We sell power equipment to building contractors and householders. They need a portable gasoline generator that runs tools on site and a house during a power cut.

1. Volume: 20,000 a year.
2. Output: at least 7 kW continuous, single phase, 60 Hz, 120/240 V, with a setting for 120 V only.
3. Outlets: NEMA 5-20R duplex, L5-30R, L14-30R and 14-50R, plus 12 V DC terminals for charging batteries.
4. Starting: by key, and by hand when the starting battery is flat. The generator keeps that battery charged. The battery must come out without the fuel tank being removed.
5. Fuel: at least 28 litres on board. Dirt from the can and rain must stay out of the fuel.
6. Moving: one person wheels it over rubble and nails. Lifting it to wheel it takes no more than 400 N in total at the hands, without fuel. At least 60 mm clear beneath it when wheeled.
7. Storage: our customers' van bays take 880 mm of length. Width no more than 760 mm, for doorways; height no more than 800 mm.
8. Mass: no more than 125 kg without fuel.
9. Surroundings: outdoors, in dust and rain, sometimes on dry grass. Exhaust must leave on the side away from the controls and must not throw sparks. A hand at the lifting end must not reach the hot exhaust parts.

The maker is a general outdoor-equipment works. It and its regular suppliers cover machining, forging, casting, plastics, rubber, sheet and tube work, welding, finishing, electronics and catalogue components.

## Design

**What the numbers ask for**

1. *Current.* 7,000 W / 240 V = 29.2 A. Every contact in the main path has to carry that continuously.

2. *Rolling and lifting loads.* The 125 kg limit plus about 24 kg of fuel gives 149 kg, or 1,460 N. With all of it on two wheels, each carries 730 N. I take three times that, 2,190 N, for a drop off a kerb. Each grip must take 200 N.

**Getting 60 Hz from one small engine**

3. *Direct drive at 3,600 rpm.* A two-pole rotor on the crankshaft gives 60 Hz at 3,600 rpm. The alternative is a four-pole alternator at 1,800 rpm. The 419 cc engine gives 16 hp (11.9 kW) at full speed; at half speed and equal torque it gives 6 kW, which is below the output we need. The rotor sits on the shaft's taper, and its far end runs in a 6204 bearing in a die-cast aluminium bracket.

4. *Soft mounts.* A four-stroke single fires 30 times a second at this speed. Four 48 x 25 mm rubber mounts carry engine and alternator as one unit. Its natural frequencies are estimated at 6 to 22 Hz, still to be measured.

**Stacking fuel over a hot engine**

5. *A flat, full-length tank.* It measures 696 x 390 mm in plan and 128 mm deep. Inside, 694 x 388 x 126 mm is 33.9 L, less about 1.5 L for draft and radii. A tank of half the length would need 206 mm of depth for 28 L. Its cap would then stand above the frame, whereas this one lies 33 mm below the frame's top. The tank floor is 90 mm above the carburettor inlet, so fuel runs down without a pump.

6. *A leaning cylinder.* The cylinder lies 25 degrees above horizontal. Upright, it would reach 260 mm above the crankshaft, and the tank floor is only 222 mm above it.

7. *Heat.* The muffler lies along the rear, with its outlet facing away from the control panel. A galvanised shield stands 12 mm off it and leaves 51 mm to the tank floor. A slotted guard stands across the muffler's end at the handles.

**A cage that opens at both ends**

8. *Two bent hoops.* An enclosed sheet housing would need ducts for about 0.1 m³/s of engine cooling air (an estimate), so I choose an open cage. Each hoop is 31.75 x 1.5 mm steel tube with four bends. The two meet at the top, and channel rails tie them together.

9. *Access.* The engine unit enters at the wheel end, where there is no lower rail. The tank enters at the handle end, where the upper rail is bolted. Its neck, at 669 mm, passes under the hoops' arms at 677 mm. The battery lifts 22 mm over its tray lip and slides out above the lower rail.

**Moving it like a barrow**

10. *Folding handles.* Fixed handles would make it 1,200 mm long. These hang down when stored, held by rubber friction saddles. Raised, each tube bears on its bracket's web. With 200 N at mid-grip, 263 mm beyond the web, the 25.4 x 1.5 mm tube sees 52,600 / 636 = 83 MPa, against a yield of 235 MPa.

11. *Wheels that can't go flat.* Nails rule out air, so 254 mm foam tyres are formed on steel rims. The axles stand 447 mm from the feet; 25 mm further out, they would make the generator 899 mm long, 19 mm too much for the van bays. The wheel's centre is 69 mm outside the axle plate. At 2,190 N the 19.05 mm C45 axle sees 2,190 x 69 / 679 = 223 MPa, below its yield of about 300 MPa.

**Starting and switching**

12. *Two starters.* The key works an electric starter from a 12 V, 18 Ah battery. The rope runs at 50 mm radius, so a 600 mm pull turns the reel 688 degrees. Engaging the pawls takes about 60 degrees as drawn and up to 143, depending on where the starter cup's four windows have stopped, which leaves 1.5 to 1.7 crankshaft turns.

13. *Two windings.* A 40 A selector joins the two 120 V windings in series or in parallel. A two-pole 32 A breaker protects them.

**Making 20,000 a year**

- Hoops: mandrel-bent, one radius throughout, with long straights.
- Rails, saddles, brackets: mostly progressive dies. Each piece has one sheet thickness, and bend radii equal to it.
- Tank halves, rims, starter housing, end cover: deep drawn, with generous radii and open mouths, then pierced.
- Muffler: rolled body and drawn lids, welded, then enamelled with threads and ports plugged.
- Rear bracket: die-cast, then its register and bearing seat are cut in one set-up.
- Fans, reel, air cleaner, cap and panel case: injection moulded, with even walls and draft.
- Axles, filler neck, tank outlet: turned.
- Rubber gaskets and foam sheets: cut on steel-rule dies.
- Bought: engine, stator and rotor, regulator, battery, mounts, fuel valve, spark arrester, panel devices, fasteners, and the heat label, which the model leaves out.

**Putting it together**

1. Weld and coat frame, tank, muffler and rims; foam the tyres on.
2. Build fan, rope starter, alternator, muffler and shield onto the engine.
3. Bolt the mounts into the frame, slide the unit in from the wheel end, and add the air cleaner.
4. Slide in the tank, bolt on the upper rail and muffler guard, then connect valve and hose.
5. Fit panel case, wired panel, battery and covers; stick the heat warning on the rear rail.
6. Fit feet, axles, wheels and handles; test under load.

**Check against the brief**

- 1, volume: the processes suit 20,000 a year; the line's rate is to be tested.
- 2, output: to be tested on a load run; 29.2 A is within the breaker's 32 A, but what it still carries in the warm, closed panel case has to be worked out. The alternator's full 8 kW would draw 33.3 A, 4% over the breaker, so we can't promise 8 kW continuously. The 120 V setting is fitted; 7 kW is then 58.3 A, about half of which must be drawn from the L5-30R, alone on the breaker's second pole.
- 3, outlets: all fitted, but the duplex, the L5-30R and the L14-30R lack the ground-fault protection that the NEC asks for on building sites; a GFCI duplex must replace the plain one, and the two 30 A outlets need ground-fault devices ahead of them. The 12 V terminals are unregulated and suit battery charging only; their voltage is to be tested.
- 4, starting: to be tested. Battery removal: met. Charging: not shown; the charger's circuit isn't in the model yet. It is meant to float at 13.6 V and give only 0.2 A, so a flat battery would need about 90 hours. Either its current goes up, or the buyer agrees that topping up is enough.
- 5, fuel: met, about 32 L against 28 L. A 0.25 mm strainer and a baffled cap vent keep dirt and rain out; rain is to be tested.
- 6, lift: estimated at 290 N, to be weighed. Clearance: met under the frame, 77 mm standing and about 71 mm tilted. The feet clear 60 mm once the grips are raised 136 mm. Punctures: met.
- 7, length: met with the handles down, 874 mm against 880 mm. From the frame's middle it is 402 mm to the tyres' edge and 472 mm to the end of the handle brackets. Height 716 mm against 800 mm: met. Width: 683 mm across the axles, to be checked again with the outlet cover of item 9.
- 8, mass: met by estimate, about 110 kg against 125 kg; to be weighed.
- 9, exhaust direction: met. Spark screen: fitted, to be tested. Dust and rain: to be tested, but **missed** at the outlets; they have no lids, so rain can reach them. A hinged cover must shut over them with plugs in; its depth has to be worked out, within the 760 mm of width. Handle end: **missed** in part; the guard covers the muffler's end, but a hand can still reach in over the battery and past the guard's edge. The guard must span the whole end and unbolt for the battery without loosening the upper rail, which carries the tank; the fuse holder, the earth bolt and their wires have to make room. From the rear the shield can still be touched, and it may reach 100 to 180 °C, so a label on the rail above it gives warning. It still needs a slotted guard outside it, whose own heat has to be measured. The muffler stay's welds have little margin; they must be longer, by a length still to be worked out, and need an endurance run.

**What comes next**

None of the changes below is in the model that follows yet, and all four steps hold up its release.

1. Draw both guards; check reach and heat.
2. Fit the GFCI duplex and the ground-fault devices for the 30 A outlets, shape the outlet cover round real plugs, check the width and spray it.
3. Size the stay's welds, then run them.
4. Draw the charger's circuit and settle the breaker's rating when hot.

design.py (build123d, millimetres) builds the pieces and their assembly, and ends with product, the parts list, where each made piece names the folder of its shop programs. Part 1 of 4:

FILE: design.py
"""Open-frame gasoline generator, 8 kW, 120/240 V, with its wheel kit fitted."""
from functools import cache
from math import acos, asin, cos, degrees, radians, sin, sqrt, tan

from build123d import *


X, Y, Z = Vector(1, 0, 0), Vector(0, 1, 0), Vector(0, 0, 1)
SIDES = (-1, 1)
CUT = Mode.SUBTRACT
FOIL, TANK_T, THIN, MEDIUM, RAIL_T, THICK, PLATE = 0.61, 0.91, 1.21, 1.52, 1.9, 2.66, 4.76  # sheet gauges
WALL = 2.5  # mouldings
CLEAR = {3: 3.4, 4: 4.5, 5: 5.5, 6: 6.6, 8: 9, 10: 11, 12: 13}
WIDE_HOLE = 8  # M6 into the welded frame, and the pilot of a DIN 929 weld nut
WELD_PLAY = 0.4
SEAL_T, SEAL_SQUEEZE = 3, 0.6  # rubber sheet
SEAL_H = SEAL_T - SEAL_SQUEEZE

# Frame
TUBE, SMALL_TUBE, TUBE_WALL, BEND, VENT = 31.75, 25.4, 1.5, 56, 4
TUBE_R = TUBE / 2
HALF_X, HALF_Y = 374, 240
LOW_Z, TOP_Z, TOP_TUBE_Y = 93, 693, 138
RAIL_Z, RAIL_H, RAIL_D = 551, 40, 24
PANEL_RAIL_Z, LOWER_RAIL_H = 299, 32
LOWER_RAIL_Z = 166  # under the battery, which slides out over it
POST_H = RAIL_Z - RAIL_H / 2 - LOW_Z
TAB_REACH, TAB_END, TAB_LEG, TAB_W = 16, 9, 28, 20
TAB_OFF = TUBE_R + TAB_REACH
TAB_X, TAB_Y = HALF_X - TAB_OFF, HALF_Y - TAB_OFF
CROSS_X, CROSS_W, CROSS_RISE, CROSS_D, SOCKET_HOLE = 172, 92, 19, 29, 30
CROSS_Z = LOW_Z + CROSS_RISE
SADDLE_H, SADDLE_W, SADDLE_STEPS = 17, 66, (27, 42, 56)
MOUNT_U, MOUNT_H, MOUNT_PLATE, MOUNT_STUD = 110, 25, 2.5, 18

# Covers and panels
COVER_L, COVER_Z, COVER_Y, COVER_BOLT_Z, COVER_BOLT_Y = 778, 573, 125, 608, 166
COVER_GAP = 5  # off the uprights, for the handle's bracket
PANEL_X, PANEL_Y, PANEL_W = HALF_X / 2, -247, 340
PANEL_Z, PANEL_H, PANEL_BOLT, PANEL_T = 423, 214, 93, RAIL_T
PANEL_FOLD = 14  # stiffens the panel against a plug's pull
PANEL_U = PANEL_X - TAB_OFF
SIDE_Z, SIDE_H, SIDE_BOLT = 420, 220, 70
GUARD_Z, GUARD_H, GUARD_BOLT = 230, 104, 35
SCREEN_Y, SCREEN_MARGIN, SCREEN_FOLD = 90, 14, 12  # muffler guard
LOWER_BOLTS = (-145, -TAB_Y, SCREEN_Y, TAB_Y)  # earth, fuse, and two for the guard

# Wheel kit
WHEEL_R, WHEEL_X, WHEEL_Y, TYRE_W, TYRE_RING = 127, -275, 293, 64, 107
RIM_R, RIM_FLANGE_R, RIM_DEPTH, TYRE_BORE = 58, 70, 28, 110
HUB_D, HUB_WALL, HUB_L, BUSH_L, BUSH_FLANGE, END_PLAY = 28.575, 1.6, 90, 16, 30, 0.75
PIP_Z, PIP_HOLE, PIP_H = 10, 5, 0.7  # the bushes snap into the hub
AXLE_D, AXLE_THREAD, AXLE_RELIEF = 19.05, 21, (9.4, 3)
BEAM_W, BEAM_D, BEAM_RISE, AXLE_PLATE_H, STOP_Y = 60, 38, 22, 64, 120
PLATE_Y = HALF_Y - TUBE_R
HUB_Y = PLATE_Y + END_PLAY + WALL
AXLE_L = HUB_Y + HUB_L + WALL + END_PLAY - STOP_Y - THICK
FOOT_Y, FOOT_BOLT, FOOT_TOP, FOOT_BOTTOM, FOOT_D = 195, 17, 66, 44, 40
FOOT_PLATE, FOOT_SOLE, PAD_D, PAD_H, PAD_WEB = (80, 46), (60, 46), 38, 26, 10
FOOT_H = CROSS_Z - THICK - PAD_H  # the frame stands level
PIVOT_X, PIVOT_Z, HANDLE_TAIL, BRACKET_L, BRACKET_DROP, PIVOT_HOLE = 413, 596, 13, 59, 32, 8.3
CHEEK_Y = SMALL_TUBE / 2 + SEAL_H
GRIP_X, GRIP_L, GRIP_D, GRIP_COLLAR, GRIP_END, GRIP_BORE_L = 260, 125, 33, 48, 40, 120

# Tank
TANK_L, TANK_W, TANK_CORNER, TANK_UP, TANK_DOWN, TANK_FLANGE = 696, 390, 45, 60, 68, (772, 424)
TANK_BOLT_X, TANK_BOLT_Y, CUSHION_HOLE, CUSHION_H, COLLAR_D = 372, 150, 16, 5, 9.525
TANK_Z = RAIL_Z + RAIL_H / 2 + CUSHION_H + TANK_T
SLEEVE_L, TANK_PAD = 2 * (CUSHION_H + TANK_T), (16, 260, 6)
BEADS, BEAD_L, BEAD_R, BEAD_H = (-200, -70, 70, 200), 290, 24, 8  # keep roof and floor from drumming at 60 Hz
ROOF_T = 0.89  # the sheet thins in drawing
NECK_D, NECK_PITCH, NECK_BORE, NECK_H, NECK_FOOT, NECK_THREAD, NECK_CHAMFER, FILLER_HOLE = 60, 4, 52.5, 32.5, 55, 16, 2.5, 46  # M60 x 4
CAP_D, CAP_H, CAP_LOBES, CAP_TOP, CAP_SKIRT, CAP_RELIEF = 90, 26, 10, 3, 19.5, (61, 6)
VENT_CUP, VENT_FLANGE, VENT_WALL, MESH_T = (42, 13.5), 54.6, 1.5, 0.3  # in the cap and the strainer
GAUGE_AT, GAUGE_SIZE, GAUGE_HOLE, GAUGE_SCREW, TANK_TAG = (-130, 95), (44, 116), (26, 70), 48, (245, -120)
VALVE_AT, OUTLET_D, OUTLET_H, OUTLET_SPIGOT, OUTLET_LIP, VALVE_DROP = (-285, 65), 22, 12, 18, 1, 32

# Engine and alternator: u is across and v up from the crankshaft
CRANK_Y, CRANK_Z, TILT = -15, 287, 25
BASE_V, BASE_T = CROSS_Z + SADDLE_H + MOUNT_H - CRANK_Z, 5
BLOCK_X, FLYWHEEL_X, CARB_X, CYLINDER_X, EXHAUST_X = -210, -268, -311, -150, -90
PORT_U, PORT_V, INTAKE_STUD, EXHAUST_STUD, INLET_V = 192, 90, 21.5, 29, 132
SHROUD_R, SHROUD_DEPTH, SHROUD_FLANGE, NOSE_R, NOSE_S, SHROUD_INLET = 120, 90, 143, 55, 115, 150
SHROUD_BOLT_R, SHROUD_BOLTS = 134, (-143, -70, 70, 143)
COWL_X, COWL_W, COWL_DEPTH, COWL_S, COWL_WEB, PLUG_S = -80, 148, 125, (90, 240), (124, 175), 222  # s runs along the cylinder
FAN_R, FAN_HUB, PEG_R, PEG_D = 100, 36, 26, 8
CUP_R, CUP_DEPTH, CUP_WINDOW, CUP_WINDOWS = 36, 60, (20, 9), 4
RECOIL_X = BLOCK_X - SHROUD_DEPTH
RECOIL_R, RECOIL_DEPTH, RECOIL_DRAFT, RECOIL_FLANGE, RECOIL_BOLT_R, RECOIL_T = 82, 52, 10, 104, 94, MEDIUM
VENTS, FACE_VENT, WALL_VENT, ROPE_ANGLE = 24, (33, 62, 5), (14, 40, 6), 135
EYELET_BORE, ROPE_HOLE, EYELET_D, EYELET_LIP = 6, 11, 16, 2.5
POST_X = RECOIL_X - RECOIL_DEPTH + RECOIL_T
POST_STEPS = ((42, 2.5), (22, 12), (15.875, 31), (10, 32.6))  # diameter, and height above the housing
POST_SLOT, POST_TAP = 1.2, 12
REEL_R, REEL_RING, REEL_HUB, REEL_FLOOR, REEL_GROOVE, REEL_SEAT, REEL_TURN = 62, 40, 11, 12.2, (14.8, 20.8), 25.8, 8
ROPE_X, ROPE_R, PULL = POST_X + sum(REEL_GROOVE) / 2, 50, 1200
KNOT_R, KNOT_D, KNOT_H, KNOT_HOLE = 48.5, 12, 10, (46, 4.5)
PAWL_R, PAWL_L, PAWL_T, PAWL_PEG, PAWL_SWING, PAWL_TAIL = 20, 22, 5, 12, 25, (10, 152.5)
PAWL_PIN, PAWL_EYE, PAWL_NOSE = 8, 5.5, 2.5
DRAG_SIZE, DRAG_T, DRAG_TURN = (55, 40), TANK_T, 43
AIR_AT, AIR_SIZE, AIR_CASE_H, AIR_COVER_H, AIR_LIP, ELEMENT_T = (170, 28), (120, 300), 30, 24, 3, 10
AIR_FLANGE, AIR_BEAD, ELEMENT_SQUEEZE, AIR_LEDGE, AIR_KEY, CLIP_W = 7, 0.6, 3, 6, 16, 18
AIR_STAY_REACH, AIR_STAY_W = 43, 16
BREATHER_AT, BREATHER_X, BREATHER_L, BREATHER_D, BREATHER_SPIGOT = (210, 136), -194, 130, 12, 8  # from the head cover to the clean side of the air cleaner
STATOR_X, STATOR_END, STATOR_R, REGISTER = -15, 135, 102, 4
TIE_R, TIE_LUG, ROTOR_FLANGE_X, ROTOR_SCREW_R = 116, 45, -68, 29
LUG_W, LUG_SEAT, LUG_ROOT, LUG_CORE = 16, 6, 3, (15.5, 9)  # a lug is a hollow box on the wall, closed by the bolt's seat
BRACKET_X, BRACKET_H, BRACKET_BORE, BRACKET_WEB, BRACKET_FOOT = STATOR_END - REGISTER, 65, 100, 4, (128, 57)
SEAT_U, SEAT_Z, EAR_T, BOSS_H = 92, 24, 6, 13
REAR_X = BRACKET_X + BRACKET_H
BEARING_X, BEARING, TIGHT = 186, (20, 47, 14), 0.01  # 6204
BEARING_SEAT, SEAT_LEAD, REGISTER_D, REGISTER_LEAD = BEARING[1] + 0.02, 3, 2 * STATOR_R + 0.05, 0.8  # the bracket slides on by hand
RING_CORD, RING_GROOVE = 2, (50.2, 2.7)  # an O-ring keeps the outer ring from creeping
COVER_SCREWS, AVR_SCREWS, BRUSH_SCREWS = [[(s * u, v) for s in SIDES] for u, v in ((96, 0), (50, -29), (30, 48))]
BRIDGE_AT, BRIDGE_TURN, BRIDGE_H = (53, 30.5), 30, 11  # the bracket is the rectifier's heat sink
BRACKET_SCREWS = COVER_SCREWS + AVR_SCREWS + BRUSH_SCREWS + [BRIDGE_AT]
END_R, END_DEPTH, END_FLANGE, BOOT_Z, BOOT_ANGLE = 81, 52, 103, 26, 135
BOOT_BORE, BOOT_HOLE, BOOT_D, BOOT_GROOVE = 18, 24, 28, 1.6
MUFFLER_X, MUFFLER_V, MUFFLER_L, MUFFLER_W, MUFFLER_H, LID_H, LID_OUT = -30, 63, 300, 100, 190, 18, 6
PIPE_L, TAIL_Z, TAIL_L, TAIL_OUT, STAY_AT, SEAM = 140, 212, 40, 10, (126, -60), 0.1
SHIELD_GAP, SHIELD_DROP, SHIELD_AHEAD, SHIELD_NOTCH = 12, 95, 30, (225, 24)
SHIELD_BOLTS = [(1, -38, 250), (1, 38, 250), (1, -38, 50), (1, 38, 50), (-1, 38, 50), (-1, -38, 250)]  # side, v, z; where the wall begins to curve, and is stiff

# Battery
BATTERY, BATTERY_X, BATTERY_Y, BATTERY_ROOM = (77, 181, 167), 340, -45, 2
TRAY_Z, TRAY_L, TRAY_LEG, TRAY_LIP = LOWER_RAIL_Z + LOWER_RAIL_H / 2 + RAIL_T, 234, 60, 22
CLAMP_OFF, TRAY_BOLT = -10, 106
MAT, MAT_SQUEEZE, BATTERY_PAD = (70, 120, 6), 2, (20, 12, 3)
BATTERY_TOP = MAT[2] - MAT_SQUEEZE + BATTERY[2]  # above the tray

# Control panel: u to the right and v up from its middle
KEY_AT, ROCKER_AT, BREAKER_AT, METER_AT, SELECTOR_AT, GROUND_AT = (-138, 52), (9, 59), (62, 54), (129, 56), (129, -11), (154, -62)
PROTECTORS_AT, POSTS_AT = [(-98, 50), (-67, 50), (-36, 50), (128, -72)], [(86, -73), (106, -73)]
OUTLET_V, OUTLET_SCREW, DUPLEX_V = -39, 41.65, 19.5  # NEMA yoke, screws 3.281 inch apart
OUTLETS = {"L5-30": (-133, 40), "5-20": (-78, 34), "14-50": (-17, 57), "L14-30": (53, 42)}  # u, face diameter
BREAKER_SCREWS = [(s * 9, t * 26) for s in SIDES for t in SIDES]
DIALS = {"meter": (METER_AT, 44, 24), "selector": (SELECTOR_AT, 58, 26)}  # place, body diameter, studs
KEY_BUSH, PROTECTOR_BUSH, ROCKER_SIZE, BREAKER_NOSE = (22, 20), (12, 10.8), (44, 30), (36, 34)  # a bush: thread, and across its flats
CASE_SIZE, CASE_NOTCH, CASE_DEPTH, CASE_SLOPE, CASE_BOSS, SPACER_D = (330, 204), (289, 163), 100, 47, 13, 12
BOARD_AT, BOARD_SIZE, BOARD_SCREW, BOARD_T = (-100, 12), (80, 56), 35, 1.6
SENSOR_AT, SENSOR_SCREW, BAR_AT, BAR_SCREW, BOOTS_AT = (30, 10), 31, (-20, -78), 40, [(50, -45), (-110, -45)]
BOARD_PADS = [(x, -22) for x in (-17.5, -12.5, 12.5, 17.5)]  # in +, in -, out +, out -
SHELF = WALL + CASE_BOSS - CASE_DEPTH


def polar(r, angle):
    return r * cos(radians(angle)), r * sin(radians(angle))


def at(x, y, z, up=Z, along=None):
    return Plane((x, y, z), (Y if abs(up.X) > 0.9 else X) if along is None else along, up).location


def aft(x, u=0, v=0, turn=0):
    """A place by the crankshaft, with z toward the alternator."""
    return at(x, CRANK_Y + u, CRANK_Z + v, X) * Rot(0, 0, turn)


def fore(x, u=0, v=0, turn=0):
    """The same, with z toward the recoil starter."""
    return aft(x, u, v, turn) * FLIP


def on_panel(uv, z=0, du=0, dv=0):
    return at(PANEL_X + uv[0] + du, PANEL_Y - z, PANEL_Z + uv[1] + dv, -Y)


FLIP = Rot(180, 0, 0)


# Features that many pieces share
def rounds(d, z0, z1, places=((0, 0),), mode=Mode.ADD, taper=0):
    """Round bosses or holes from z0 to z1."""
    with BuildSketch() as plan, Locations(*places):
        Circle(d / 2)
    raised(plan.sketch, z0, z1, mode, taper)


def pads(size, z0, z1, places=((0, 0),), mode=Mode.ADD, taper=0, r=0):
    """Rectangular pads or pockets from z0 to z1."""
    with BuildSketch() as plan, Locations(*places):
        RectangleRounded(*size, r) if r else Rectangle(*size)
    raised(plan.sketch, z0, z1, mode, taper)


def raised(plan, z0, z1, mode=Mode.ADD, taper=0):
    """Extrudes a plan from z0 to z1; taper narrows it on the way."""
    way = Z * (z1 - z0)
    bodies = [Solid.extrude(face, way) for face in plan.faces()]
    if taper:
        bodies = [b.draft(b.faces() - b.faces().filter_by(Plane.XY), Plane((0, 0, 0), z_dir=way), taper) for b in bodies]
    add([Pos(0, 0, z0) * b for b in bodies], mode=mode)


def rod(d, start, end, mode=Mode.ADD):
    way = Vector(end) - Vector(start)
    add(Solid.make_cylinder(d / 2, way.length, Plane(start, z_dir=way)), mode=mode)


def turned(*points, mode=Mode.ADD):
    """Revolves an outline of (radius, z) or (radius, z, fillet) about z."""
    with BuildSketch() as half:
        Polygon(*[p[:2] for p in points], align=None)
        for p in points:
            if len(p) > 2:
                fillet(half.vertices().sort_by_distance((*p[:2], 0))[0], p[2])
    revolve(Plane.XZ * half.sketch, Axis.Z, mode=mode)


def strip(t, r, *points):
    """Section of sheet t thick about a middle line, with bends of inside radius r."""
    with BuildSketch() as section:
        with BuildLine():
            FilletPolyline(*points, radius=r + t / 2)
        trace(line_width=t)
    return section.sketch


def channel(length, width, depth, t, middle=0):
    """Along x; the web's outside is z = 0 and the flanges hang down."""
    y = (width - t) / 2
    extrude(Plane.YZ.offset(middle - length / 2) * strip(t, t, (-y, -depth), (-y, -t / 2), (y, -t / 2), (y, -depth)), length, dir=X)


def shape(kind, *sizes, **more):
    with BuildSketch() as plan:
        kind(*sizes, **more)
    return plan.sketch


def egg(r0, r1, apart):
    """Two circles on x and their tangents."""
    c = (r0 - r1) / apart
    with BuildSketch() as plan:
        Circle(r0)
        with Locations((apart, 0)):
            Circle(r1)
        s = sqrt(1 - c * c)
        Polygon((r0 * c, -r0 * s), (apart + r1 * c, -r1 * s), (apart + r1 * c, r1 * s), (r0 * c, r0 * s), align=None)
    return plan.sketch


def flatted(d, flats):
    with BuildSketch() as plan:
        Circle(d / 2)
        Rectangle(flats, 2 * d, mode=Mode.INTERSECT)
    return plan.sketch


def grown(plan, by):
    return Face(plan.faces()[0].outer_wire().offset_2d(by)) if by else plan.faces()[0]


def dome(plan, height, draft, r, inset=0):
    """A drafted body on z = 0 with a rounded crown; with inset, the room inside such a wall."""
    with BuildPart() as body:
        raised(grown(plan, -inset), 0, height - inset, taper=draft)
        fillet(body.edges().group_by(Axis.Z)[-1], r - inset)
    return body.part


def bead(r):
    """A round-ended bar along y."""
    with BuildPart() as body:
        with BuildSketch():
            SlotCenterToCenter(BEAD_L, 2 * r, rotation=90)
            split(bisect_by=Plane.YZ)
        revolve(axis=Axis.Y)
    return body.part


def skins(plan, depth, draft, crown_r, foot_r, t, beads=0):
    """The inside and the outside of a drawn pan, mouth down, each on a slab; beads stand out (1) or in (-1)."""
    lean, bodies = tan(radians(draft)), []
    for inset, z, r, foot in ((t / cos(radians(draft)) - t * lean, 0, crown_r, foot_r + t), (0, t, crown_r + t, foot_r)):
        with BuildPart() as body:
            size = plan.bounding_box().size
            pads((size.X + 2 * depth + 120, size.Y + 2 * depth + 120), z - 20, z)
            raised(grown(plan, -inset), z, z + depth - t, taper=draft)
            fillet(body.edges().group_by(Axis.Z)[-1], r)
            fillet(body.faces().filter_by(Plane.XY).sort_by(Axis.Z)[1].inner_wires()[0].edges(), foot)
            if beads:
                add([Pos(x, 0, depth - beads * (BEAD_R - BEAD_H)) * bead(BEAD_R - beads * (t - z)) for x in BEADS], mode=Mode.ADD if beads > 0 else CUT)
                crown = body.faces().filter_by(Plane.XY).filter_by_position(Axis.Z, z + depth - t - 0.01, z + depth - t + 0.01)[0]
                fillet([edge for wire in crown.inner_wires() for edge in wire.edges()], 8 + beads * (t - z))
        bodies.append(body.part)
    return bodies


def pan(form, outline, rim=0):
    """A drawn pan, trimmed to an outline, and at a height if it has no flange."""
    inside, outside = skins(*form)
    add(outside.cut(inside))
    raised(outline, rim or -1, form[1] + BEAD_H + 1, Mode.INTERSECT)


# Frame
def make_tube(d, length, wall=TUBE_WALL):
    with BuildPart() as p:
        rounds(d, 0, length)
        rounds(d - 2 * wall, 0, length, mode=CUT)
    return p.part


def make_hoop():
    h = TOP_Z - LOW_Z
    with BuildPart() as p:
        with BuildLine():
            FilletPolyline((-HALF_X, HALF_Y, h), (-HALF_X, 0, h), (-HALF_X, 0, 0), (HALF_X, 0, 0), (HALF_X, 0, h), (HALF_X, HALF_Y, h), radius=BEND)
        with BuildSketch(Plane((-HALF_X, HALF_Y, h), z_dir=-Y)):
            Circle(TUBE_R)
            Circle(TUBE_R - TUBE_WALL, mode=CUT)
        sweep()
        rod(VENT, (0, 0, 0), (0, 0, -TUBE), CUT)  # drain
    return p.part


def make_coped_tube(d, span, both):
    """Along x from the axis of the tube that it is welded to."""
    horn = 6  # the feather ends of the cope are sawn off
    with BuildPart() as p:
        start = max(horn, sqrt(TUBE_R**2 - (d / 2 - TUBE_WALL) ** 2))
        add(at(start, 0, 0, X) * make_tube(d, span - start * (1 + both)))
        rounds(TUBE, -d, d, [(0, 0), (span, 0)][: 1 + both], CUT)
        rod(VENT, (2 * TUBE, 0, 0), (2 * TUBE, 0, d), CUT)  # vent for welding
    return p.part


def make_top_tube():
    return make_coped_tube(SMALL_TUBE, 2 * HALF_X, True)


def make_post():
    return make_coped_tube(TUBE, POST_H, False)


def make_rail(span, height=RAIL_H, tank=False, holes=(), bolted=False):
    """A channel between two uprights, web outward (z), top flange toward y."""
    end = CHEEK_Y + PLATE + 1 if bolted else sqrt(TUBE_R**2 - (RAIL_D / 2 - 2 * RAIL_T) ** 2)
    with BuildPart() as p:
        channel(span - 2 * end, height, RAIL_D, RAIL_T)
        with BuildSketch(Plane.XZ), Locations(*[(s * span / 2, -RAIL_D) for s in SIDES]):
            SlotCenterToCenter(RAIL_D, TUBE, rotation=90)
        extrude(amount=height, both=True, mode=CUT)
        for x in holes:
            rounds(WIDE_HOLE, -RAIL_T, 0, [(x, 0)], CUT)
        for x in (s * TANK_BOLT_Y for s in SIDES if tank):
            z = TANK_BOLT_X - HALF_X - RAIL_D / 2
            rod(WIDE_HOLE, (x, 0, z), (x, height, z), CUT)
    return p.part


def make_long_rail():
    return make_rail(2 * HALF_X)


def make_end_rail():
    return make_rail(2 * HALF_Y, tank=True)


def make_side_member():  # comes off to let the tank in
    return make_rail(2 * HALF_Y, tank=True, holes=[-TAB_Y, SCREEN_Y, TAB_Y], bolted=True)


def make_lower_rail():
    return make_rail(2 * HALF_Y, LOWER_RAIL_H, holes=LOWER_BOLTS)


def make_panel_rail():
    return make_rail(HALF_X, LOWER_RAIL_H)


def make_tab():
    x, z = RAIL_T / 2 - TAB_REACH, -RAIL_T / 2
    with BuildPart() as p:
        extrude(Plane.XZ * strip(RAIL_T, RAIL_T, (TAB_END, z), (x, z), (x, -TAB_LEG)), TAB_W / 2, both=True)
        rounds(WIDE_HOLE, -RAIL_T, 0, mode=CUT)
    return p.part


def make_cross_member():
    with BuildPart() as p:
        channel(2 * (HALF_Y - sqrt(TUBE_R**2 - (CROSS_RISE - 2 * THICK) ** 2)), CROSS_W, CROSS_D, THICK)
        with BuildSketch(Plane.XZ), Locations(*[(s * HALF_Y, -CROSS_RISE - TUBE_R) for s in SIDES]):
            SlotCenterToCenter(TUBE, TUBE, rotation=90)
        extrude(amount=CROSS_W, both=True, mode=CUT)
        rounds(SOCKET_HOLE, -THICK, 0, [(CRANK_Y + s * MOUNT_U, 0) for s in SIDES], CUT)
        rounds(CLEAR[8], -THICK, 0, [(s * FOOT_Y, t * FOOT_BOLT) for s in SIDES for t in SIDES], CUT)
    return p.part

def make_saddle():
    half = list(zip(SADDLE_STEPS, (SADDLE_H - THICK / 2, THICK / 2, THICK / 2)))
    with BuildPart() as p:
        extrude(Plane.XZ * strip(THICK, THICK, *[(-x, z) for x, z in half[::-1]], *half), SADDLE_W / 2, both=True)
        rounds(CLEAR[10], 0, SADDLE_H, mode=CUT)
    return p.part


def make_axle_beam():
    with BuildPart() as p:
        channel(2 * (PLATE_Y - THICK), BEAM_W, BEAM_D, THICK)
    return p.part


def make_axle_plate():
    with BuildPart() as p:
        pads((BEAM_W, AXLE_PLATE_H), -THICK, 0, [(0, BEAM_RISE - AXLE_PLATE_H / 2)], r=THICK)
        rounds(19.5, -THICK, 0, mode=CUT)
    return p.part

def make_axle_stop():
    with BuildPart() as p:
        pads((BEAM_W - 2 * THICK - WELD_PLAY, 2 * (BEAM_RISE - THICK)), 0, THICK, r=THICK + 1)
        rounds(CLEAR[12], 0, THICK, mode=CUT)
    return p.part


def make_handle_bracket():
    """A U about the pivot; its web, the handle's stop, starts beyond the swing of the tube's tail."""
    root, web, top = HALF_X - PIVOT_X + sqrt(TUBE_R**2 - CHEEK_Y**2), 20, SMALL_TUBE / 2 + PLATE
    y, z, relief, notch = CHEEK_Y + PLATE / 2, top - PLATE / 2, top - 3 * PLATE, web - 5
    with BuildPart() as p:
        extrude(Plane.YZ.offset(web) * strip(PLATE, PLATE, (-y, 0), (-y, z), (y, z), (y, 0)), BRACKET_L - web, dir=X)
        with BuildSketch(*[Plane.XZ.offset(s * y) for s in SIDES]) as cheek:
            Polygon((root, -BRACKET_DROP), (BRACKET_L, -BRACKET_DROP), (BRACKET_L, relief), (notch, relief), (notch, top), (root, top), align=None)
            fillet(cheek.vertices().sort_by_distance((BRACKET_L, -BRACKET_DROP, 0))[0], 22)
            Circle(PIVOT_HOLE / 2, mode=CUT)
        extrude(amount=PLATE / 2, both=True)
    return p.part


def make_friction_washer():
    """A saddle on the handle's tube; its flat face is squeezed against the cheek of the bracket."""
    with BuildPart() as p:
        rounds(2 * HANDLE_TAIL, 9, SMALL_TUBE / 2 + SEAL_T, taper=2)
        chamfer(p.edges().group_by(Axis.Z)[-1], 1.2)
        rod(SMALL_TUBE, (-SMALL_TUBE, 0, 0), (SMALL_TUBE, 0, 0), CUT)
        rounds(PIVOT_HOLE, 0, SMALL_TUBE, mode=CUT)
    return p.part


def make_battery_tray():
    """Lies on the lower rail, and two legs are welded to the cross member; the battery stands between two lips."""
    half, leg = RAIL_T / 2, CROSS_X + (CROSS_W + RAIL_T) / 2 - BATTERY_X
    side = BATTERY[0] / 2 + BATTERY_ROOM + half
    root = (5 - side, -half)
    with BuildPart() as p:
        extrude(Plane.XZ * strip(RAIL_T, RAIL_T, root, (side, -half), (side, TRAY_LIP)), TRAY_L / 2, both=True)
        extrude(Plane.XZ * strip(RAIL_T, RAIL_T, (-side, TRAY_LIP), (-side, -half), (0, -half)), TRAY_L / 2 - TRAY_LEG - 4, both=True)
        for s in SIDES:
            extrude(Plane.XZ.offset(s * (TRAY_L - TRAY_LEG) / 2) * strip(RAIL_T, RAIL_T, (leg, LOW_Z - TRAY_Z), (leg, -half), root), TRAY_LEG / 2, both=True)
        rounds(WIDE_HOLE, -RAIL_T, 0, [(CLAMP_OFF, s * TRAY_BOLT) for s in SIDES], CUT)
    return p.part


def make_battery_mat():
    with BuildPart() as p:
        pads(MAT[:2], 0, MAT[2], r=5)
    return p.part


def make_battery_pad():  # takes up the scatter of the battery's sizes
    with BuildPart() as p:
        pads(BATTERY_PAD[:2], 0, BATTERY_PAD[2], r=2)
    return p.part


def make_battery_clamp():
    side, top = BATTERY[1] / 2 + BATTERY_ROOM + RAIL_T / 2, BATTERY_TOP + RAIL_T / 2
    half = [(side, top), (side, RAIL_T / 2), (TRAY_L / 2, RAIL_T / 2)]
    with BuildPart() as p:
        extrude(Plane.YZ * strip(RAIL_T, RAIL_T, *[(-y, z) for y, z in half[::-1]], *half), 12, both=True)
        rounds(WIDE_HOLE, 0, RAIL_T, [(0, s * TRAY_BOLT) for s in SIDES], CUT)
    return p.part


# Covers and panels
def make_frame_cover():
    """Wraps the bends of the hoop; the origin is where the axes of upright and top tube would meet."""
    r, out = TUBE_R + THIN / 2, -TUBE_R - THIN / 2 - COVER_GAP
    with BuildPart() as p:
        extrude(Plane.YZ * strip(THIN, BEND + TUBE_R, (out, COVER_Z - TOP_Z), (out, r), (HALF_Y - COVER_Y, r)), COVER_L / 2, both=True)
        rounds(WIDE_HOLE, 0, TUBE, [(s * TAB_X, HALF_Y - COVER_BOLT_Y) for s in SIDES], CUT)
        for s in SIDES:
            rod(WIDE_HOLE, (s * TAB_X, 0, COVER_BOLT_Z - TOP_Z), (s * TAB_X, -TUBE, COVER_BOLT_Z - TOP_Z), CUT)
    return p.part


def corners(u, v):
    return [(s * u, t * v) for s in SIDES for t in SIDES]


def make_panel(height, bolt_v):
    with BuildPart() as p:
        pads((PANEL_W, height), 0, THIN, r=3)
        rounds(WIDE_HOLE, 0, THIN, corners(PANEL_U, bolt_v), CUT)
    return p.part


def make_side_panel():
    return make_panel(SIDE_H, SIDE_BOLT)


def make_battery_guard():
    return make_panel(GUARD_H, GUARD_BOLT)


def dial_studs(kind):
    return [(s * DIALS[kind][2], -s * DIALS[kind][2]) for s in SIDES]


def make_control_panel():
    with BuildPart() as p:
        channel(PANEL_W, PANEL_H, PANEL_FOLD, PANEL_T)
        with BuildSketch():
            for d, places in ((WIDE_HOLE, corners(PANEL_U, PANEL_BOLT)), (10.4, POSTS_AT), (CLEAR[6], [GROUND_AT])):
                with Locations(*places):
                    Circle(d / 2)
            for (d, flats), places in ((KEY_BUSH, [KEY_AT]), (PROTECTOR_BUSH, PROTECTORS_AT)):
                with Locations(*places):
                    add(flatted(d + 0.4, flats + 0.4))
            for kind, (place, d, _) in DIALS.items():
                with Locations(place):
                    Circle(d / 2 + 0.5)
                    with Locations(*dial_studs(kind)):
                        Circle(CLEAR[4] / 2)
            with Locations(ROCKER_AT):
                RectangleRounded(ROCKER_SIZE[0] + 0.3, ROCKER_SIZE[1] + 0.3, 1)
            with Locations(BREAKER_AT):
                RectangleRounded(BREAKER_NOSE[0] + 1, BREAKER_NOSE[1] + 1, 1)
                with Locations(*BREAKER_SCREWS):
                    Circle(CLEAR[3] / 2)
            for kind, (u, d) in OUTLETS.items():
                with Locations(*[(u, OUTLET_V + v) for _, v in outlet_faces(kind)]):
                    Circle(d / 2 + 0.5)
                with Locations(*[(u, OUTLET_V + s * OUTLET_SCREW) for s in SIDES]):
                    Circle(CLEAR[4] / 2)
        extrude(amount=-PANEL_T, mode=CUT)
    return p.part


def case_body(inset):
    with BuildSketch() as plan:
        Rectangle(CASE_SIZE[0], CASE_NOTCH[1])
        Rectangle(CASE_NOTCH[0], CASE_SIZE[1])
        notches = plan.vertices().sort_by_distance((0, 0, 0))[:4]
        outer = plan.vertices() - notches
        fillet(notches, 3)
        fillet(outer, 8)
    slope = Plane((0, CASE_SIZE[1] / 2, -CASE_SLOPE), z_dir=(0, -1, 1)).offset(inset)  # clears the tank
    return (FLIP * dome(plan.sketch, CASE_DEPTH, 1.5, 4, inset)).split(slope)


CASE_SCREWS = [(u + s * screw, v) for (u, v), screw in ((BOARD_AT, BOARD_SCREW), (SENSOR_AT, SENSOR_SCREW), (BAR_AT, BAR_SCREW)) for s in SIDES]


def make_panel_case():
    with BuildPart() as p:
        pads((PANEL_W, CASE_SIZE[1] + 2), -WALL, 0, r=3)
        add(case_body(0))
        add(case_body(WALL), mode=CUT)
        rounds(9, WALL - CASE_DEPTH, SHELF, CASE_SCREWS, taper=1)
        rounds(3.4, SHELF, WALL - CASE_DEPTH, CASE_SCREWS, CUT, 0.5)
        rounds(BOOT_HOLE, -CASE_DEPTH, WALL - CASE_DEPTH, BOOTS_AT, CUT)
        rounds(BOOT_D + 1, BOOT_GROOVE - CASE_DEPTH, WALL - CASE_DEPTH, BOOTS_AT, CUT)
        rounds(SPACER_D - 0.1, -WALL, 0, corners(PANEL_U, PANEL_BOLT), CUT)
    return p.part


def make_charger_board():
    with BuildPart() as p:
        pads(BOARD_SIZE, 0, BOARD_T)
        rounds(4.3, 0, BOARD_T, [(s * BOARD_SCREW, 0) for s in SIDES], CUT)
        rounds(1.75, 0, BOARD_T, BOARD_PADS, CUT)
    return p.part


def make_muffler_guard():
    """Upright along x; its edges are folded in between the rails."""
    w, h = TAB_Y - SCREEN_Y, RAIL_Z - LOWER_RAIL_Z
    edge, end = w / 2 + SCREEN_MARGIN, h / 2 + SCREEN_MARGIN
    with BuildPart() as p:
        channel(2 * end, 2 * edge, SCREEN_FOLD, THIN)
        pads((2 * (SCREEN_MARGIN + RAIL_H / 2 + 4), 8), -SCREEN_FOLD, 0, corners(end, edge), CUT)
        rounds(WIDE_HOLE, -THIN, 0, corners(h / 2, w / 2), CUT)
        with BuildSketch(), GridLocations(20, 0, 15, 1):
            SlotOverall(w, 7, rotation=90)
        extrude(amount=-THIN, mode=CUT)
    return p.part


# Wheel kit
RIM = (shape(Circle, RIM_R), RIM_DEPTH, 0, 5, 6, MEDIUM)


def make_rim_half():
    with BuildPart() as p:
        pan(RIM, shape(Circle, RIM_FLANGE_R))
        rounds(HUB_D + WELD_PLAY, 0, RIM_DEPTH, mode=CUT)
    return p.part


def make_tyre():
    """Foamed onto the welded rim."""
    seat, side = RIM_DEPTH - MEDIUM, TYRE_W / 2
    half = [(WHEEL_R - 2, side - 2, 8), (TYRE_RING + 1, side - 2), (TYRE_RING - 1, side), (RIM_FLANGE_R + 7, side, 6), (RIM_FLANGE_R + 1, seat), (TYRE_BORE / 2, seat)]
    well = Pos(0, 0, -RIM_DEPTH) * skins(*RIM)[1].split(Plane.XY.offset(MEDIUM))
    with BuildPart() as p:
        turned((WHEEL_R, 0), *half, *[(r, -z, *f) for r, z, *f in half[::-1]])
        add([well, FLIP * well], mode=CUT)
    return p.part


def make_hub():
    with BuildPart() as p:
        add(make_tube(HUB_D, HUB_L, HUB_WALL))
        for z in (PIP_Z, HUB_L - PIP_Z):
            rod(PIP_HOLE, (0, -HUB_D, z), (0, HUB_D, z), CUT)
    return p.part


def make_bush():
    """Split, so that it closes while its two pips pass down the hub."""
    bore, seat = AXLE_D / 2 + 0.3, HUB_D / 2 - HUB_WALL
    with BuildPart() as p:
        turned((bore, -WALL), (BUSH_FLANGE / 2, -WALL), (BUSH_FLANGE / 2, 0), (seat, 0), (seat, BUSH_L - 1), (seat - 0.6, BUSH_L), (bore - 0.17, BUSH_L))
        for s in SIDES:
            add(Solid.make_cone(PIP_HOLE / 2, PIP_HOLE / 2 - 0.8, PIP_H + 0.5, Plane((0, s * (seat - 0.5), PIP_Z), z_dir=s * Y)))
        raised(shape(Polygon, (5, -2), (20, -2.6), (20, 2.6), (5, 2), align=None), -WALL, BUSH_L, CUT)
    return p.part


def make_axle():
    d, w = AXLE_RELIEF
    end = [(0, -AXLE_THREAD), (4.5, -AXLE_THREAD), (6, 1.5 - AXLE_THREAD), (6, -w), (d / 2, -w), (d / 2, 0), (AXLE_D / 2 - 0.5, 0), (AXLE_D / 2, 0.5)]
    with BuildPart() as p:
        turned(*end, *[(r, AXLE_L - z) for r, z in end[::-1]])
    return p.part


def make_foot():
    """A tapered channel between two plates; y runs down from the cross member, and the flanges rise in z."""
    web = [Vector(-FOOT_TOP / 2, THICK), Vector(FOOT_TOP / 2, THICK), Vector(FOOT_BOTTOM / 2, FOOT_H - THICK), Vector(-FOOT_BOTTOM / 2, FOOT_H - THICK)]
    flange = strip(THICK, THICK, (-1, THICK / 2), (1.5 * THICK, THICK / 2), (1.5 * THICK, FOOT_D))
    with BuildPart() as p:
        raised(shape(Polygon, *web, align=None), 0, THICK)
        for a, b in ((web[1], web[2]), (web[3], web[0])):
            way = (a - b).normalized()
            extrude(Plane(b + way, Z.cross(way), way) * flange, (a - b).length - 2, dir=way)
    return p.part


def make_bolted_plate(size, holes):
    with BuildPart() as p:
        pads(size, 0, THICK, r=4)
        rounds(CLEAR[8], 0, THICK, holes, CUT)
    return p.part


def make_foot_plate():
    return make_bolted_plate(FOOT_PLATE, [(s * FOOT_BOLT, 0) for s in SIDES])


def make_foot_sole():
    return make_bolted_plate(FOOT_SOLE, [(0, 0)])


def make_pad():
    with BuildPart() as p:
        turned((4.25, 0), (PAD_D / 2, 0), (PAD_D / 2, PAD_H, 7), (10.5, PAD_H), (10.5, PAD_WEB), (4.25, PAD_WEB))
    return p.part


def make_handle():
    with BuildPart() as p:
        add(at(-HANDLE_TAIL, 0, 0, X) * make_tube(SMALL_TUBE, HANDLE_TAIL + GRIP_X + GRIP_BORE_L))
        rod(PIVOT_HOLE, (0, -SMALL_TUBE, 0), (0, SMALL_TUBE, 0), CUT)
    return p.part


def make_grip():
    bore, r = SMALL_TUBE / 2 - 0.8, GRIP_D / 2
    with BuildPart() as p:
        turned((bore, 0), (GRIP_COLLAR / 2, 0, 3), (GRIP_COLLAR / 2, 8, 3), (r, 8, 2), (r, GRIP_L - 8, 1), (GRIP_END / 2, GRIP_L - 8, 2), (GRIP_END / 2, GRIP_L, 2), (0, GRIP_L), (0, GRIP_BORE_L), (bore, GRIP_BORE_L))
        rounds(VENT, GRIP_BORE_L, GRIP_L, mode=CUT)  # drain
    return p.part


# Tank
TANK_PLAN = shape(RectangleRounded, TANK_L, TANK_W, TANK_CORNER)
TANK_TOP = (TANK_PLAN, TANK_UP, 8, 18, 5, TANK_T, 1)
TANK_BOTTOM = (TANK_PLAN, TANK_DOWN, 5, 18, 5, TANK_T, -1)


def make_tank_half(form):
    with BuildPart() as p:
        pan(form, shape(RectangleRounded, *TANK_FLANGE, 30))
        rounds(CUSHION_HOLE, 0, TANK_T, corners(TANK_BOLT_X, TANK_BOLT_Y), CUT)
    return p.part


def make_tank_top():
    with BuildPart() as p:
        add(make_tank_half(TANK_TOP))
        rounds(FILLER_HOLE, 0, TANK_UP, mode=CUT)
        pads(GAUGE_HOLE, 0, TANK_UP, [GAUGE_AT], CUT, r=6)
        rounds(CLEAR[5], 0, TANK_UP, [(GAUGE_AT[0], GAUGE_AT[1] + s * GAUGE_SCREW) for s in SIDES], CUT)
    return p.part


def make_tank_bottom():
    with BuildPart() as p:
        add(make_tank_half(TANK_BOTTOM))
        rounds(OUTLET_SPIGOT + WELD_PLAY, 0, TANK_DOWN, [(VALVE_AT[0], -VALVE_AT[1])], CUT)
    return p.part


def make_filler_neck():
    foot = NECK_H - NECK_THREAD
    with BuildPart() as p:
        turned((NECK_BORE / 2, 0), (NECK_FOOT / 2, 0), (NECK_FOOT / 2, foot), (NECK_D / 2, foot), (NECK_D / 2, NECK_H - NECK_CHAMFER), (NECK_D / 2 - NECK_CHAMFER, NECK_H), (NECK_BORE / 2, NECK_H))
    return p.part


def make_tank_outlet():  # tapped M14 x 1.5 for the valve
    with BuildPart() as p:
        rounds(OUTLET_D, 0, OUTLET_H)
        rounds(OUTLET_SPIGOT, 0, -OUTLET_LIP)
        rounds(14, -OUTLET_LIP, OUTLET_H, mode=CUT)
    return p.part


def cap_body(inset):
    with BuildSketch() as plan:
        Circle(CAP_D / 2 - inset)
        with PolarLocations(CAP_D / 2 + 6, CAP_LOBES):
            Circle(10 + inset, mode=CUT)
        fillet(plan.vertices(), 7 - inset)
    return Pos(0, 0, -CAP_H) * dome(plan.sketch, CAP_H - inset, 2, 4 - inset)


def cap_moulding():
    with BuildPart() as p:
        add(cap_body(0))
        add(cap_body(CAP_TOP), mode=CUT)
        turned((27.55, -CAP_TOP), (33, -CAP_TOP), (32.7, -CAP_SKIRT), (27.7, -CAP_SKIRT))
        pads((4, 6), -CAP_TOP, -CAP_SKIRT, [(32.5, 0)], taper=1)
        pads((17, 2.4), -CAP_SKIRT, 1 - CAP_TOP, [(23, 0)], CUT, 1)  # the vent runs behind the seal and down the skirt
    return p.part


def make_fuel_cap():
    with BuildPart() as p:
        add(cap_moulding())
        rounds(NECK_D, -CAP_SKIRT, -CAP_TOP, mode=CUT)  # M60 x 4, chased after moulding
        rounds(CAP_RELIEF[0], -CAP_TOP - CAP_RELIEF[1], -CAP_TOP, mode=CUT)
    return p.part


def make_cap_seal():
    return make_washer(VENT_CUP[0] + 2, CAP_RELIEF[0] + 0.3, SEAL_T)


CAP_BAFFLE = (shape(Circle, VENT_CUP[0] / 2), VENT_CUP[1], 2, 2)
STRAINER = (shape(Circle, FILLER_HOLE / 2 - 0.5), 60, 4, 3)


def make_cap_baffle():
    """Shuts the foam in under the cap's roof; splashed fuel runs back through its hole."""
    with BuildPart() as p:
        rounds(VENT_FLANGE, 0, VENT_WALL)
        add(dome(*CAP_BAFFLE))
        add(dome(*CAP_BAFFLE, VENT_WALL), mode=CUT)
        rounds(1.5, 0, VENT_CUP[1], mode=CUT)
    return p.part


def make_cap_foam():  # open-celled polyester, which bears petrol
    with BuildPart() as p:
        rounds(VENT_CUP[0] - 2 * VENT_WALL, 0, VENT_CUP[1] - VENT_WALL)
    return p.part


def make_strainer():
    """A cage of six ribs, moulded onto its mesh."""
    with BuildPart() as p:
        rounds(NECK_BORE - 1, 0, VENT_WALL)
        add(dome(*STRAINER))
        add(dome(*STRAINER, VENT_WALL), mode=CUT)
        for a in range(0, 360, 60):
            raised(Rot(0, 0, a) * shape(Polygon, (12, -4), (26, -12), (26, 12), (12, 4), align=None), 6, STRAINER[1], CUT, -0.6)
    return p.part


def make_mesh():
    with BuildPart() as p:
        add(dome(*STRAINER, VENT_WALL))
        add(dome(*STRAINER, VENT_WALL + MESH_T), mode=CUT)
    return p.part


def make_gauge_gasket():
    with BuildPart() as p:
        pads(GAUGE_SIZE, 0, SEAL_T, r=10)
        pads(GAUGE_HOLE, 0, SEAL_T, mode=CUT, r=6)
        rounds(CLEAR[5], 0, SEAL_T, [(0, s * GAUGE_SCREW) for s in SIDES], CUT)
    return p.part


def make_tank_collar():
    return make_tube(COLLAR_D, SLEEVE_L)


def make_tank_pad():  # carries the flange between the bolts
    with BuildPart() as p:
        pads(TANK_PAD[:2], 0, TANK_PAD[2], r=3)
    return p.part


# Cooling, recoil starter and air cleaner
SHROUD = (egg(SHROUD_R, NOSE_R, NOSE_S), SHROUD_DEPTH, 3, 9, 5, THIN)
SHROUD_RIM = egg(SHROUD_FLANGE, NOSE_R + 9, NOSE_S)

RECOIL = (shape(Circle, RECOIL_R), RECOIL_DEPTH, RECOIL_DRAFT, 5, 6, RECOIL_T)
CUP = (shape(Circle, CUP_R), CUP_DEPTH + 8, 0, 3.5, 6, MEDIUM)
RECOIL_ANGLES = (35, 155, 275)
RECOIL_BOLTS = [polar(RECOIL_BOLT_R, a) for a in RECOIL_ANGLES]
PEGS = [(s * PEG_R, 0) for s in SIDES]
ROPE_WALL = RECOIL_R - (RECOIL_X - ROPE_X - RECOIL_T) * tan(radians(RECOIL_DRAFT))

ROPE_EXIT = Rot(0, 0, -ROPE_ANGLE) * Pos(ROPE_WALL, 0, RECOIL_X - ROPE_X) * Rot(0, 90 - RECOIL_DRAFT, 0)
VENT_BANK = range(-36, 37, 12)  # punched from four sides


def make_fan_housing():
    with BuildPart() as p:
        pan(SHROUD, SHROUD_RIM)
        rounds(SHROUD_INLET, 0, SHROUD_DEPTH, mode=CUT)
        rounds(WIDE_HOLE, 0, SHROUD_DEPTH, [polar(RECOIL_BOLT_R, a + TILT) for a in RECOIL_ANGLES], CUT)
        rounds(CLEAR[6], 0, THIN, [polar(SHROUD_BOLT_R, a) for a in SHROUD_BOLTS], CUT)
    return p.part


COWL = Rot(0, 0, TILT) * Pos(0, 0, COWL_X)
COWL_BOLTS = [at(sum(COWL_WEB) / 2, 0, 0), *[at(PLUG_S - 30, s * COWL_W / 2, CYLINDER_X - COWL_X, s * Y) for s in SIDES]]


def make_cylinder_shroud():
    """Its web turns the air that has crossed the barrel, and its flanges lead it along the fins of the head."""
    (start, end), (low, high) = COWL_S, COWL_WEB
    with BuildPart() as p:
        channel(end - start, COWL_W, COWL_DEPTH, TANK_T, (start + end) / 2)
        pads((100, 2 * COWL_W), 0, -5, [(low - 50, 0), (high + 50, 0)], CUT)
        pads((60, 10), CYLINDER_X - COWL_X + 15, -COWL_DEPTH, [(PLUG_S + 15, COWL_W / 2)], CUT)  # clears the spark plug
        fillet([e for e in p.edges().filter_by(Axis.Y) if round(e.center().X) in COWL_S], 6)
        for seat in COWL_BOLTS:
            rod(WIDE_HOLE, seat.position, (seat * Pos(0, 0, -2)).position, CUT)
    return p.part


def make_fan(r, bore, count, inner, height, lean, holes, hole):
    with BuildPart() as p:
        rounds(2 * r, 0, WALL)
        with BuildSketch() as blades, PolarLocations((inner + r) / 2 - 1, count):
            SlotOverall(r - inner, 2.4, rotation=lean)
        raised(blades.sketch, WALL, WALL + height, taper=1)
        rounds(bore, 0, WALL, mode=CUT)
        rounds(hole, 0, WALL, holes, CUT)
    return p.part


def make_cooling_fan():
    return make_fan(FAN_R, FAN_HUB + 0.4, 18, 62, 20, 25, PEGS, PEG_D + 0.5)


CUP_WINDOW_Z = POST_X + REEL_SEAT + PAWL_T / 2 - FLYWHEEL_X + WALL + CUP[1]


def make_starter_cup():
    with BuildPart() as p:
        pan(CUP, shape(Circle, CUP_R + 1), CUP[1] - CUP_DEPTH)
        rounds(14.5, 0, CUP[1], mode=CUT)
        rounds(PEG_D + 0.5, 0, CUP[1], PEGS, CUT)
        for k in range(CUP_WINDOWS):
            extrude(Rot(0, 0, k * 360 / CUP_WINDOWS) * Pos(0, 0, CUP_WINDOW_Z) * (Plane.YZ * shape(RectangleRounded, *CUP_WINDOW, 1)), 2 * CUP_R, mode=CUT)
    return p.part


def make_recoil_housing():
    with BuildPart() as p:
        pan(RECOIL, shape(Circle, RECOIL_FLANGE))
        with BuildSketch(), PolarLocations(sum(FACE_VENT[:2]) / 2, VENTS):
            SlotOverall(FACE_VENT[1] - FACE_VENT[0], FACE_VENT[2])
        extrude(amount=RECOIL_DEPTH, mode=CUT)
        with BuildSketch(Plane.YZ, Plane.XZ), Locations(*[(u, sum(WALL_VENT[:2]) / 2) for u in VENT_BANK]):
            SlotOverall(WALL_VENT[1] - WALL_VENT[0], WALL_VENT[2], rotation=90)
        extrude(amount=RECOIL_FLANGE, both=True, mode=CUT)
        rod(ROPE_HOLE, (ROPE_EXIT * Pos(0, 0, -5)).position, (ROPE_EXIT * Pos(0, 0, 5)).position, CUT)
        rounds(CLEAR[6], 0, RECOIL_T, RECOIL_BOLTS, CUT)
    return p.part


def make_reel_post():
    top = POST_STEPS[-1][1]
    with BuildPart() as p:
        for d, z in POST_STEPS:
            rounds(d, 0, z)
        pads((50, POST_SLOT), 0, POST_STEPS[1][1], mode=CUT)  # takes the spring's inner hook
        rounds(6, top - POST_TAP, top, mode=CUT)
        turned((0, top - POST_TAP - 4.5), (2.5, top - POST_TAP - 3), (2.5, top), (0, top), mode=CUT)
    return p.part


PAWLS = [(s * PAWL_R, 0) for s in (1, -1)]
KNOT_ANGLE, PAWL_FLANK = 90 - REEL_TURN, 90 - PAWL_SWING + degrees(asin((PAWL_EYE - PAWL_NOSE) / PAWL_L))


def make_reel():
    """Spring pocket below the web, rope groove round it; above, the pawls' bosses and, outside the starter cup, a pocket for the knot."""
    (low, high), bore, ring = REEL_GROOVE, POST_STEPS[2][0] / 2 + 0.15, REEL_RING
    top, rim = POST_STEPS[2][1] - 0.2, high + WALL
    with BuildPart() as p:
        turned((bore, REEL_FLOOR), (ring, REEL_FLOOR), (ring + 0.2, 2), (ring + 2.6, 2), (ring + 2.8, REEL_FLOOR), (REEL_R, REEL_FLOOR), (REEL_R, low - 0.6), (ring + 2.8, low),
               (ring + 2.8, high), (REEL_R, high + 0.6), (REEL_R, rim), (ring + 0.2, rim), (ring, low), (REEL_HUB + 0.2, low), (REEL_HUB - 0.1, top), (bore + 0.15, top), (bore, low))
        rounds(PAWL_PIN + 6, low, REEL_SEAT, PAWLS, taper=1)
        for a in (0, 180):
            raised(Rot(0, 0, a) * Pos(REEL_HUB + 1, 0) * shape(Rectangle, 5, WALL), low, REEL_SEAT - 1, taper=1)
            raised(Rot(0, 0, a) * Pos(PAWL_R, 0) * Rot(0, 0, PAWL_FLANK) * Pos(3.75, -PAWL_EYE - 1.55) * shape(Rectangle, 13.5, 3.4), low, top - 0.3, taper=1)  # the pawl drives against it
        rounds(PAWL_PIN + 0.2, REEL_SEAT, REEL_FLOOR, PAWLS, CUT, 0.6)
        raised(Rot(0, 0, -REEL_TURN) * Pos(ring, 0) * shape(Rectangle, 10, 2.5), REEL_FLOOR, 0, CUT, -1)  # takes the spring's outer hook
        rounds(KNOT_D + 4, rim, rim + KNOT_H, [polar(KNOT_R, KNOT_ANGLE)], taper=1)
        rounds(KNOT_D, rim + KNOT_H, rim, [polar(KNOT_R, KNOT_ANGLE)], CUT, 1)
        rounds(KNOT_HOLE[1], high, rim, [polar(KNOT_HOLE[0], KNOT_ANGLE)], CUT)
    return p.part


def make_pawl():
    """Its nose (x) catches in the cup; its flank then bears on a rib of the reel, and its tail on the hub."""
    with BuildPart() as p:
        raised(egg(PAWL_EYE, PAWL_NOSE, PAWL_L), 0, PAWL_T, taper=2)
        raised(Rot(0, 0, PAWL_TAIL[1]) * egg(5, 2.5, PAWL_TAIL[0]), 0, PAWL_T, taper=2)
        rounds(PAWL_PIN, 0, -8, taper=1)
        rounds(4, PAWL_T, PAWL_T + 2, [(PAWL_PEG, 0)], taper=2)
    return p.part


PEG_IN, PEG_OUT = [Vector(PAWL_R, 0) + Vector(polar(PAWL_PEG, a)) for a in (90, 90 - PAWL_SWING)]
SLOT_R = PEG_IN.dot(Vector(polar(1, DRAG_TURN)))
DRAG_LAG = DRAG_TURN - X.get_angle(PEG_OUT) + degrees(acos(SLOT_R / PEG_OUT.length))


def make_drag_plate():
    """Its slots lock the pawls in for the first 30 degrees of its lag, so that a snap of the rope can't throw them out."""
    back, on = [sqrt(peg.length**2 - SLOT_R**2) for peg in (PEG_IN, PEG_OUT)]
    with BuildPart() as p:
        with BuildSketch():
            RectangleRounded(*DRAG_SIZE, 5)
            Circle(POST_STEPS[3][0] / 2 + 0.1, mode=CUT)
            with Locations(*[(s * SLOT_R, s * (on - back) / 2) for s in SIDES]):
                SlotCenterToCenter(on + back, 4.3, rotation=90, mode=CUT)
        extrude(amount=DRAG_T)
    return p.part


def starter_grip_body(inset):
    with BuildPart() as p:
        raised(shape(SlotOverall, 84 - 2 * inset, 24 - 2 * inset, rotation=90), 44, 28 + inset, taper=2)
        fillet(p.edges().group_by(Axis.Z)[0], 4 - inset)
        turned((0, inset), (7 - inset, inset), (8 - inset, 32), (0, 32))
    return p.part


def make_starter_grip():
    """Cored from the top; the knot sits at the bottom of the stem."""
    with BuildPart() as p:
        add(starter_grip_body(0))
        add(starter_grip_body(3), mode=CUT)
        rounds(4.5, 0, 3, mode=CUT)
    return p.part


AIR_PLAN = shape(RectangleRounded, *AIR_SIZE, 18)
AIR_SEAT = AIR_LIP + ELEMENT_T - ELEMENT_SQUEEZE
AIR_COVER = (grown(AIR_PLAN, -WALL - 0.4), AIR_COVER_H, 3, 7)
AIR_PORT = (PORT_U - AIR_AT[0], PORT_V - AIR_AT[1])
AIR_STAY_ROOT, AIR_STAY_RISE = polar(SHROUD_BOLT_R, TILT + SHROUD_BOLTS[1]), BLOCK_X - THIN - CARB_X
AIR_FIXINGS = [*[(AIR_PORT[0], AIR_PORT[1] + s * INTAKE_STUD) for s in SIDES], (AIR_STAY_ROOT[0] + AIR_STAY_REACH - AIR_AT[0], AIR_STAY_ROOT[1] - AIR_AT[1])]
AIR_RIBS = [(u, v) for u in (-32, 4, 40) for v in range(-126, 127, 36)][1:]  # the first gives way to the stay's bolt


def air_flange():
    """With a bead that the clips snap over, and a rib on each side of each clip."""
    raised(grown(AIR_PLAN, AIR_FLANGE), 0, WALL + AIR_BEAD)
    raised(grown(AIR_PLAN, AIR_FLANGE - 2), WALL, WALL + AIR_BEAD, CUT)
    pads((2 * AIR_FLANGE - 3, 2), WALL, WALL + 3.5, corners(AIR_SIZE[0] / 2 + 1, CLIP_W / 2 + 1.5), taper=1)


def air_case_body(inset):
    with BuildPart() as p:
        add(dome(AIR_PLAN, AIR_SEAT + WALL, 2, 3, inset))
        add(dome(grown(AIR_PLAN, -AIR_LEDGE), AIR_CASE_H, 2, 6, inset))
    return p.part


def make_air_case():
    """Mouth down; a ledge carries the element's rim, and ribs its middle."""
    with BuildPart() as p:
        air_flange()
        add(air_case_body(0))
        add(air_case_body(WALL), mode=CUT)
        pads((2, 20), AIR_CASE_H - WALL, AIR_SEAT, AIR_RIBS, taper=1)
        pads((AIR_KEY, WALL), 0, -6, [(0, AIR_SIZE[1] / 2 + AIR_FLANGE - 2)], taper=2)  # lets the cover on only with its inlet down
        rounds(28, 0, AIR_CASE_H, [AIR_PORT], CUT)
        rounds(BREATHER_D - 0.5, AIR_CASE_H - WALL, AIR_CASE_H, [Vector(BREATHER_AT) - Vector(AIR_AT)], CUT)
        rounds(COLLAR_D + 0.3, 0, AIR_CASE_H, AIR_FIXINGS, CUT)
    return p.part

def make_air_cover():
    """Its lip presses the element onto the ledge all round; air comes in by the window at the lower end."""
    with BuildPart() as p:
        air_flange()
        raised(AIR_COVER[0], -AIR_LIP, 0)
        add(dome(*AIR_COVER))
        add(dome(*AIR_COVER, WALL), mode=CUT)
        raised(grown(AIR_COVER[0], -WALL), -AIR_LIP, 0, CUT)
        pads((72, 14), WALL, AIR_COVER_H, [(0, AIR_SIZE[1] / 2 - 4)], CUT, -3)
        pads((AIR_KEY + 1, 8), 0, WALL + AIR_BEAD, [(0, -AIR_SIZE[1] / 2 - AIR_FLANGE)], CUT, -2)
    return p.part
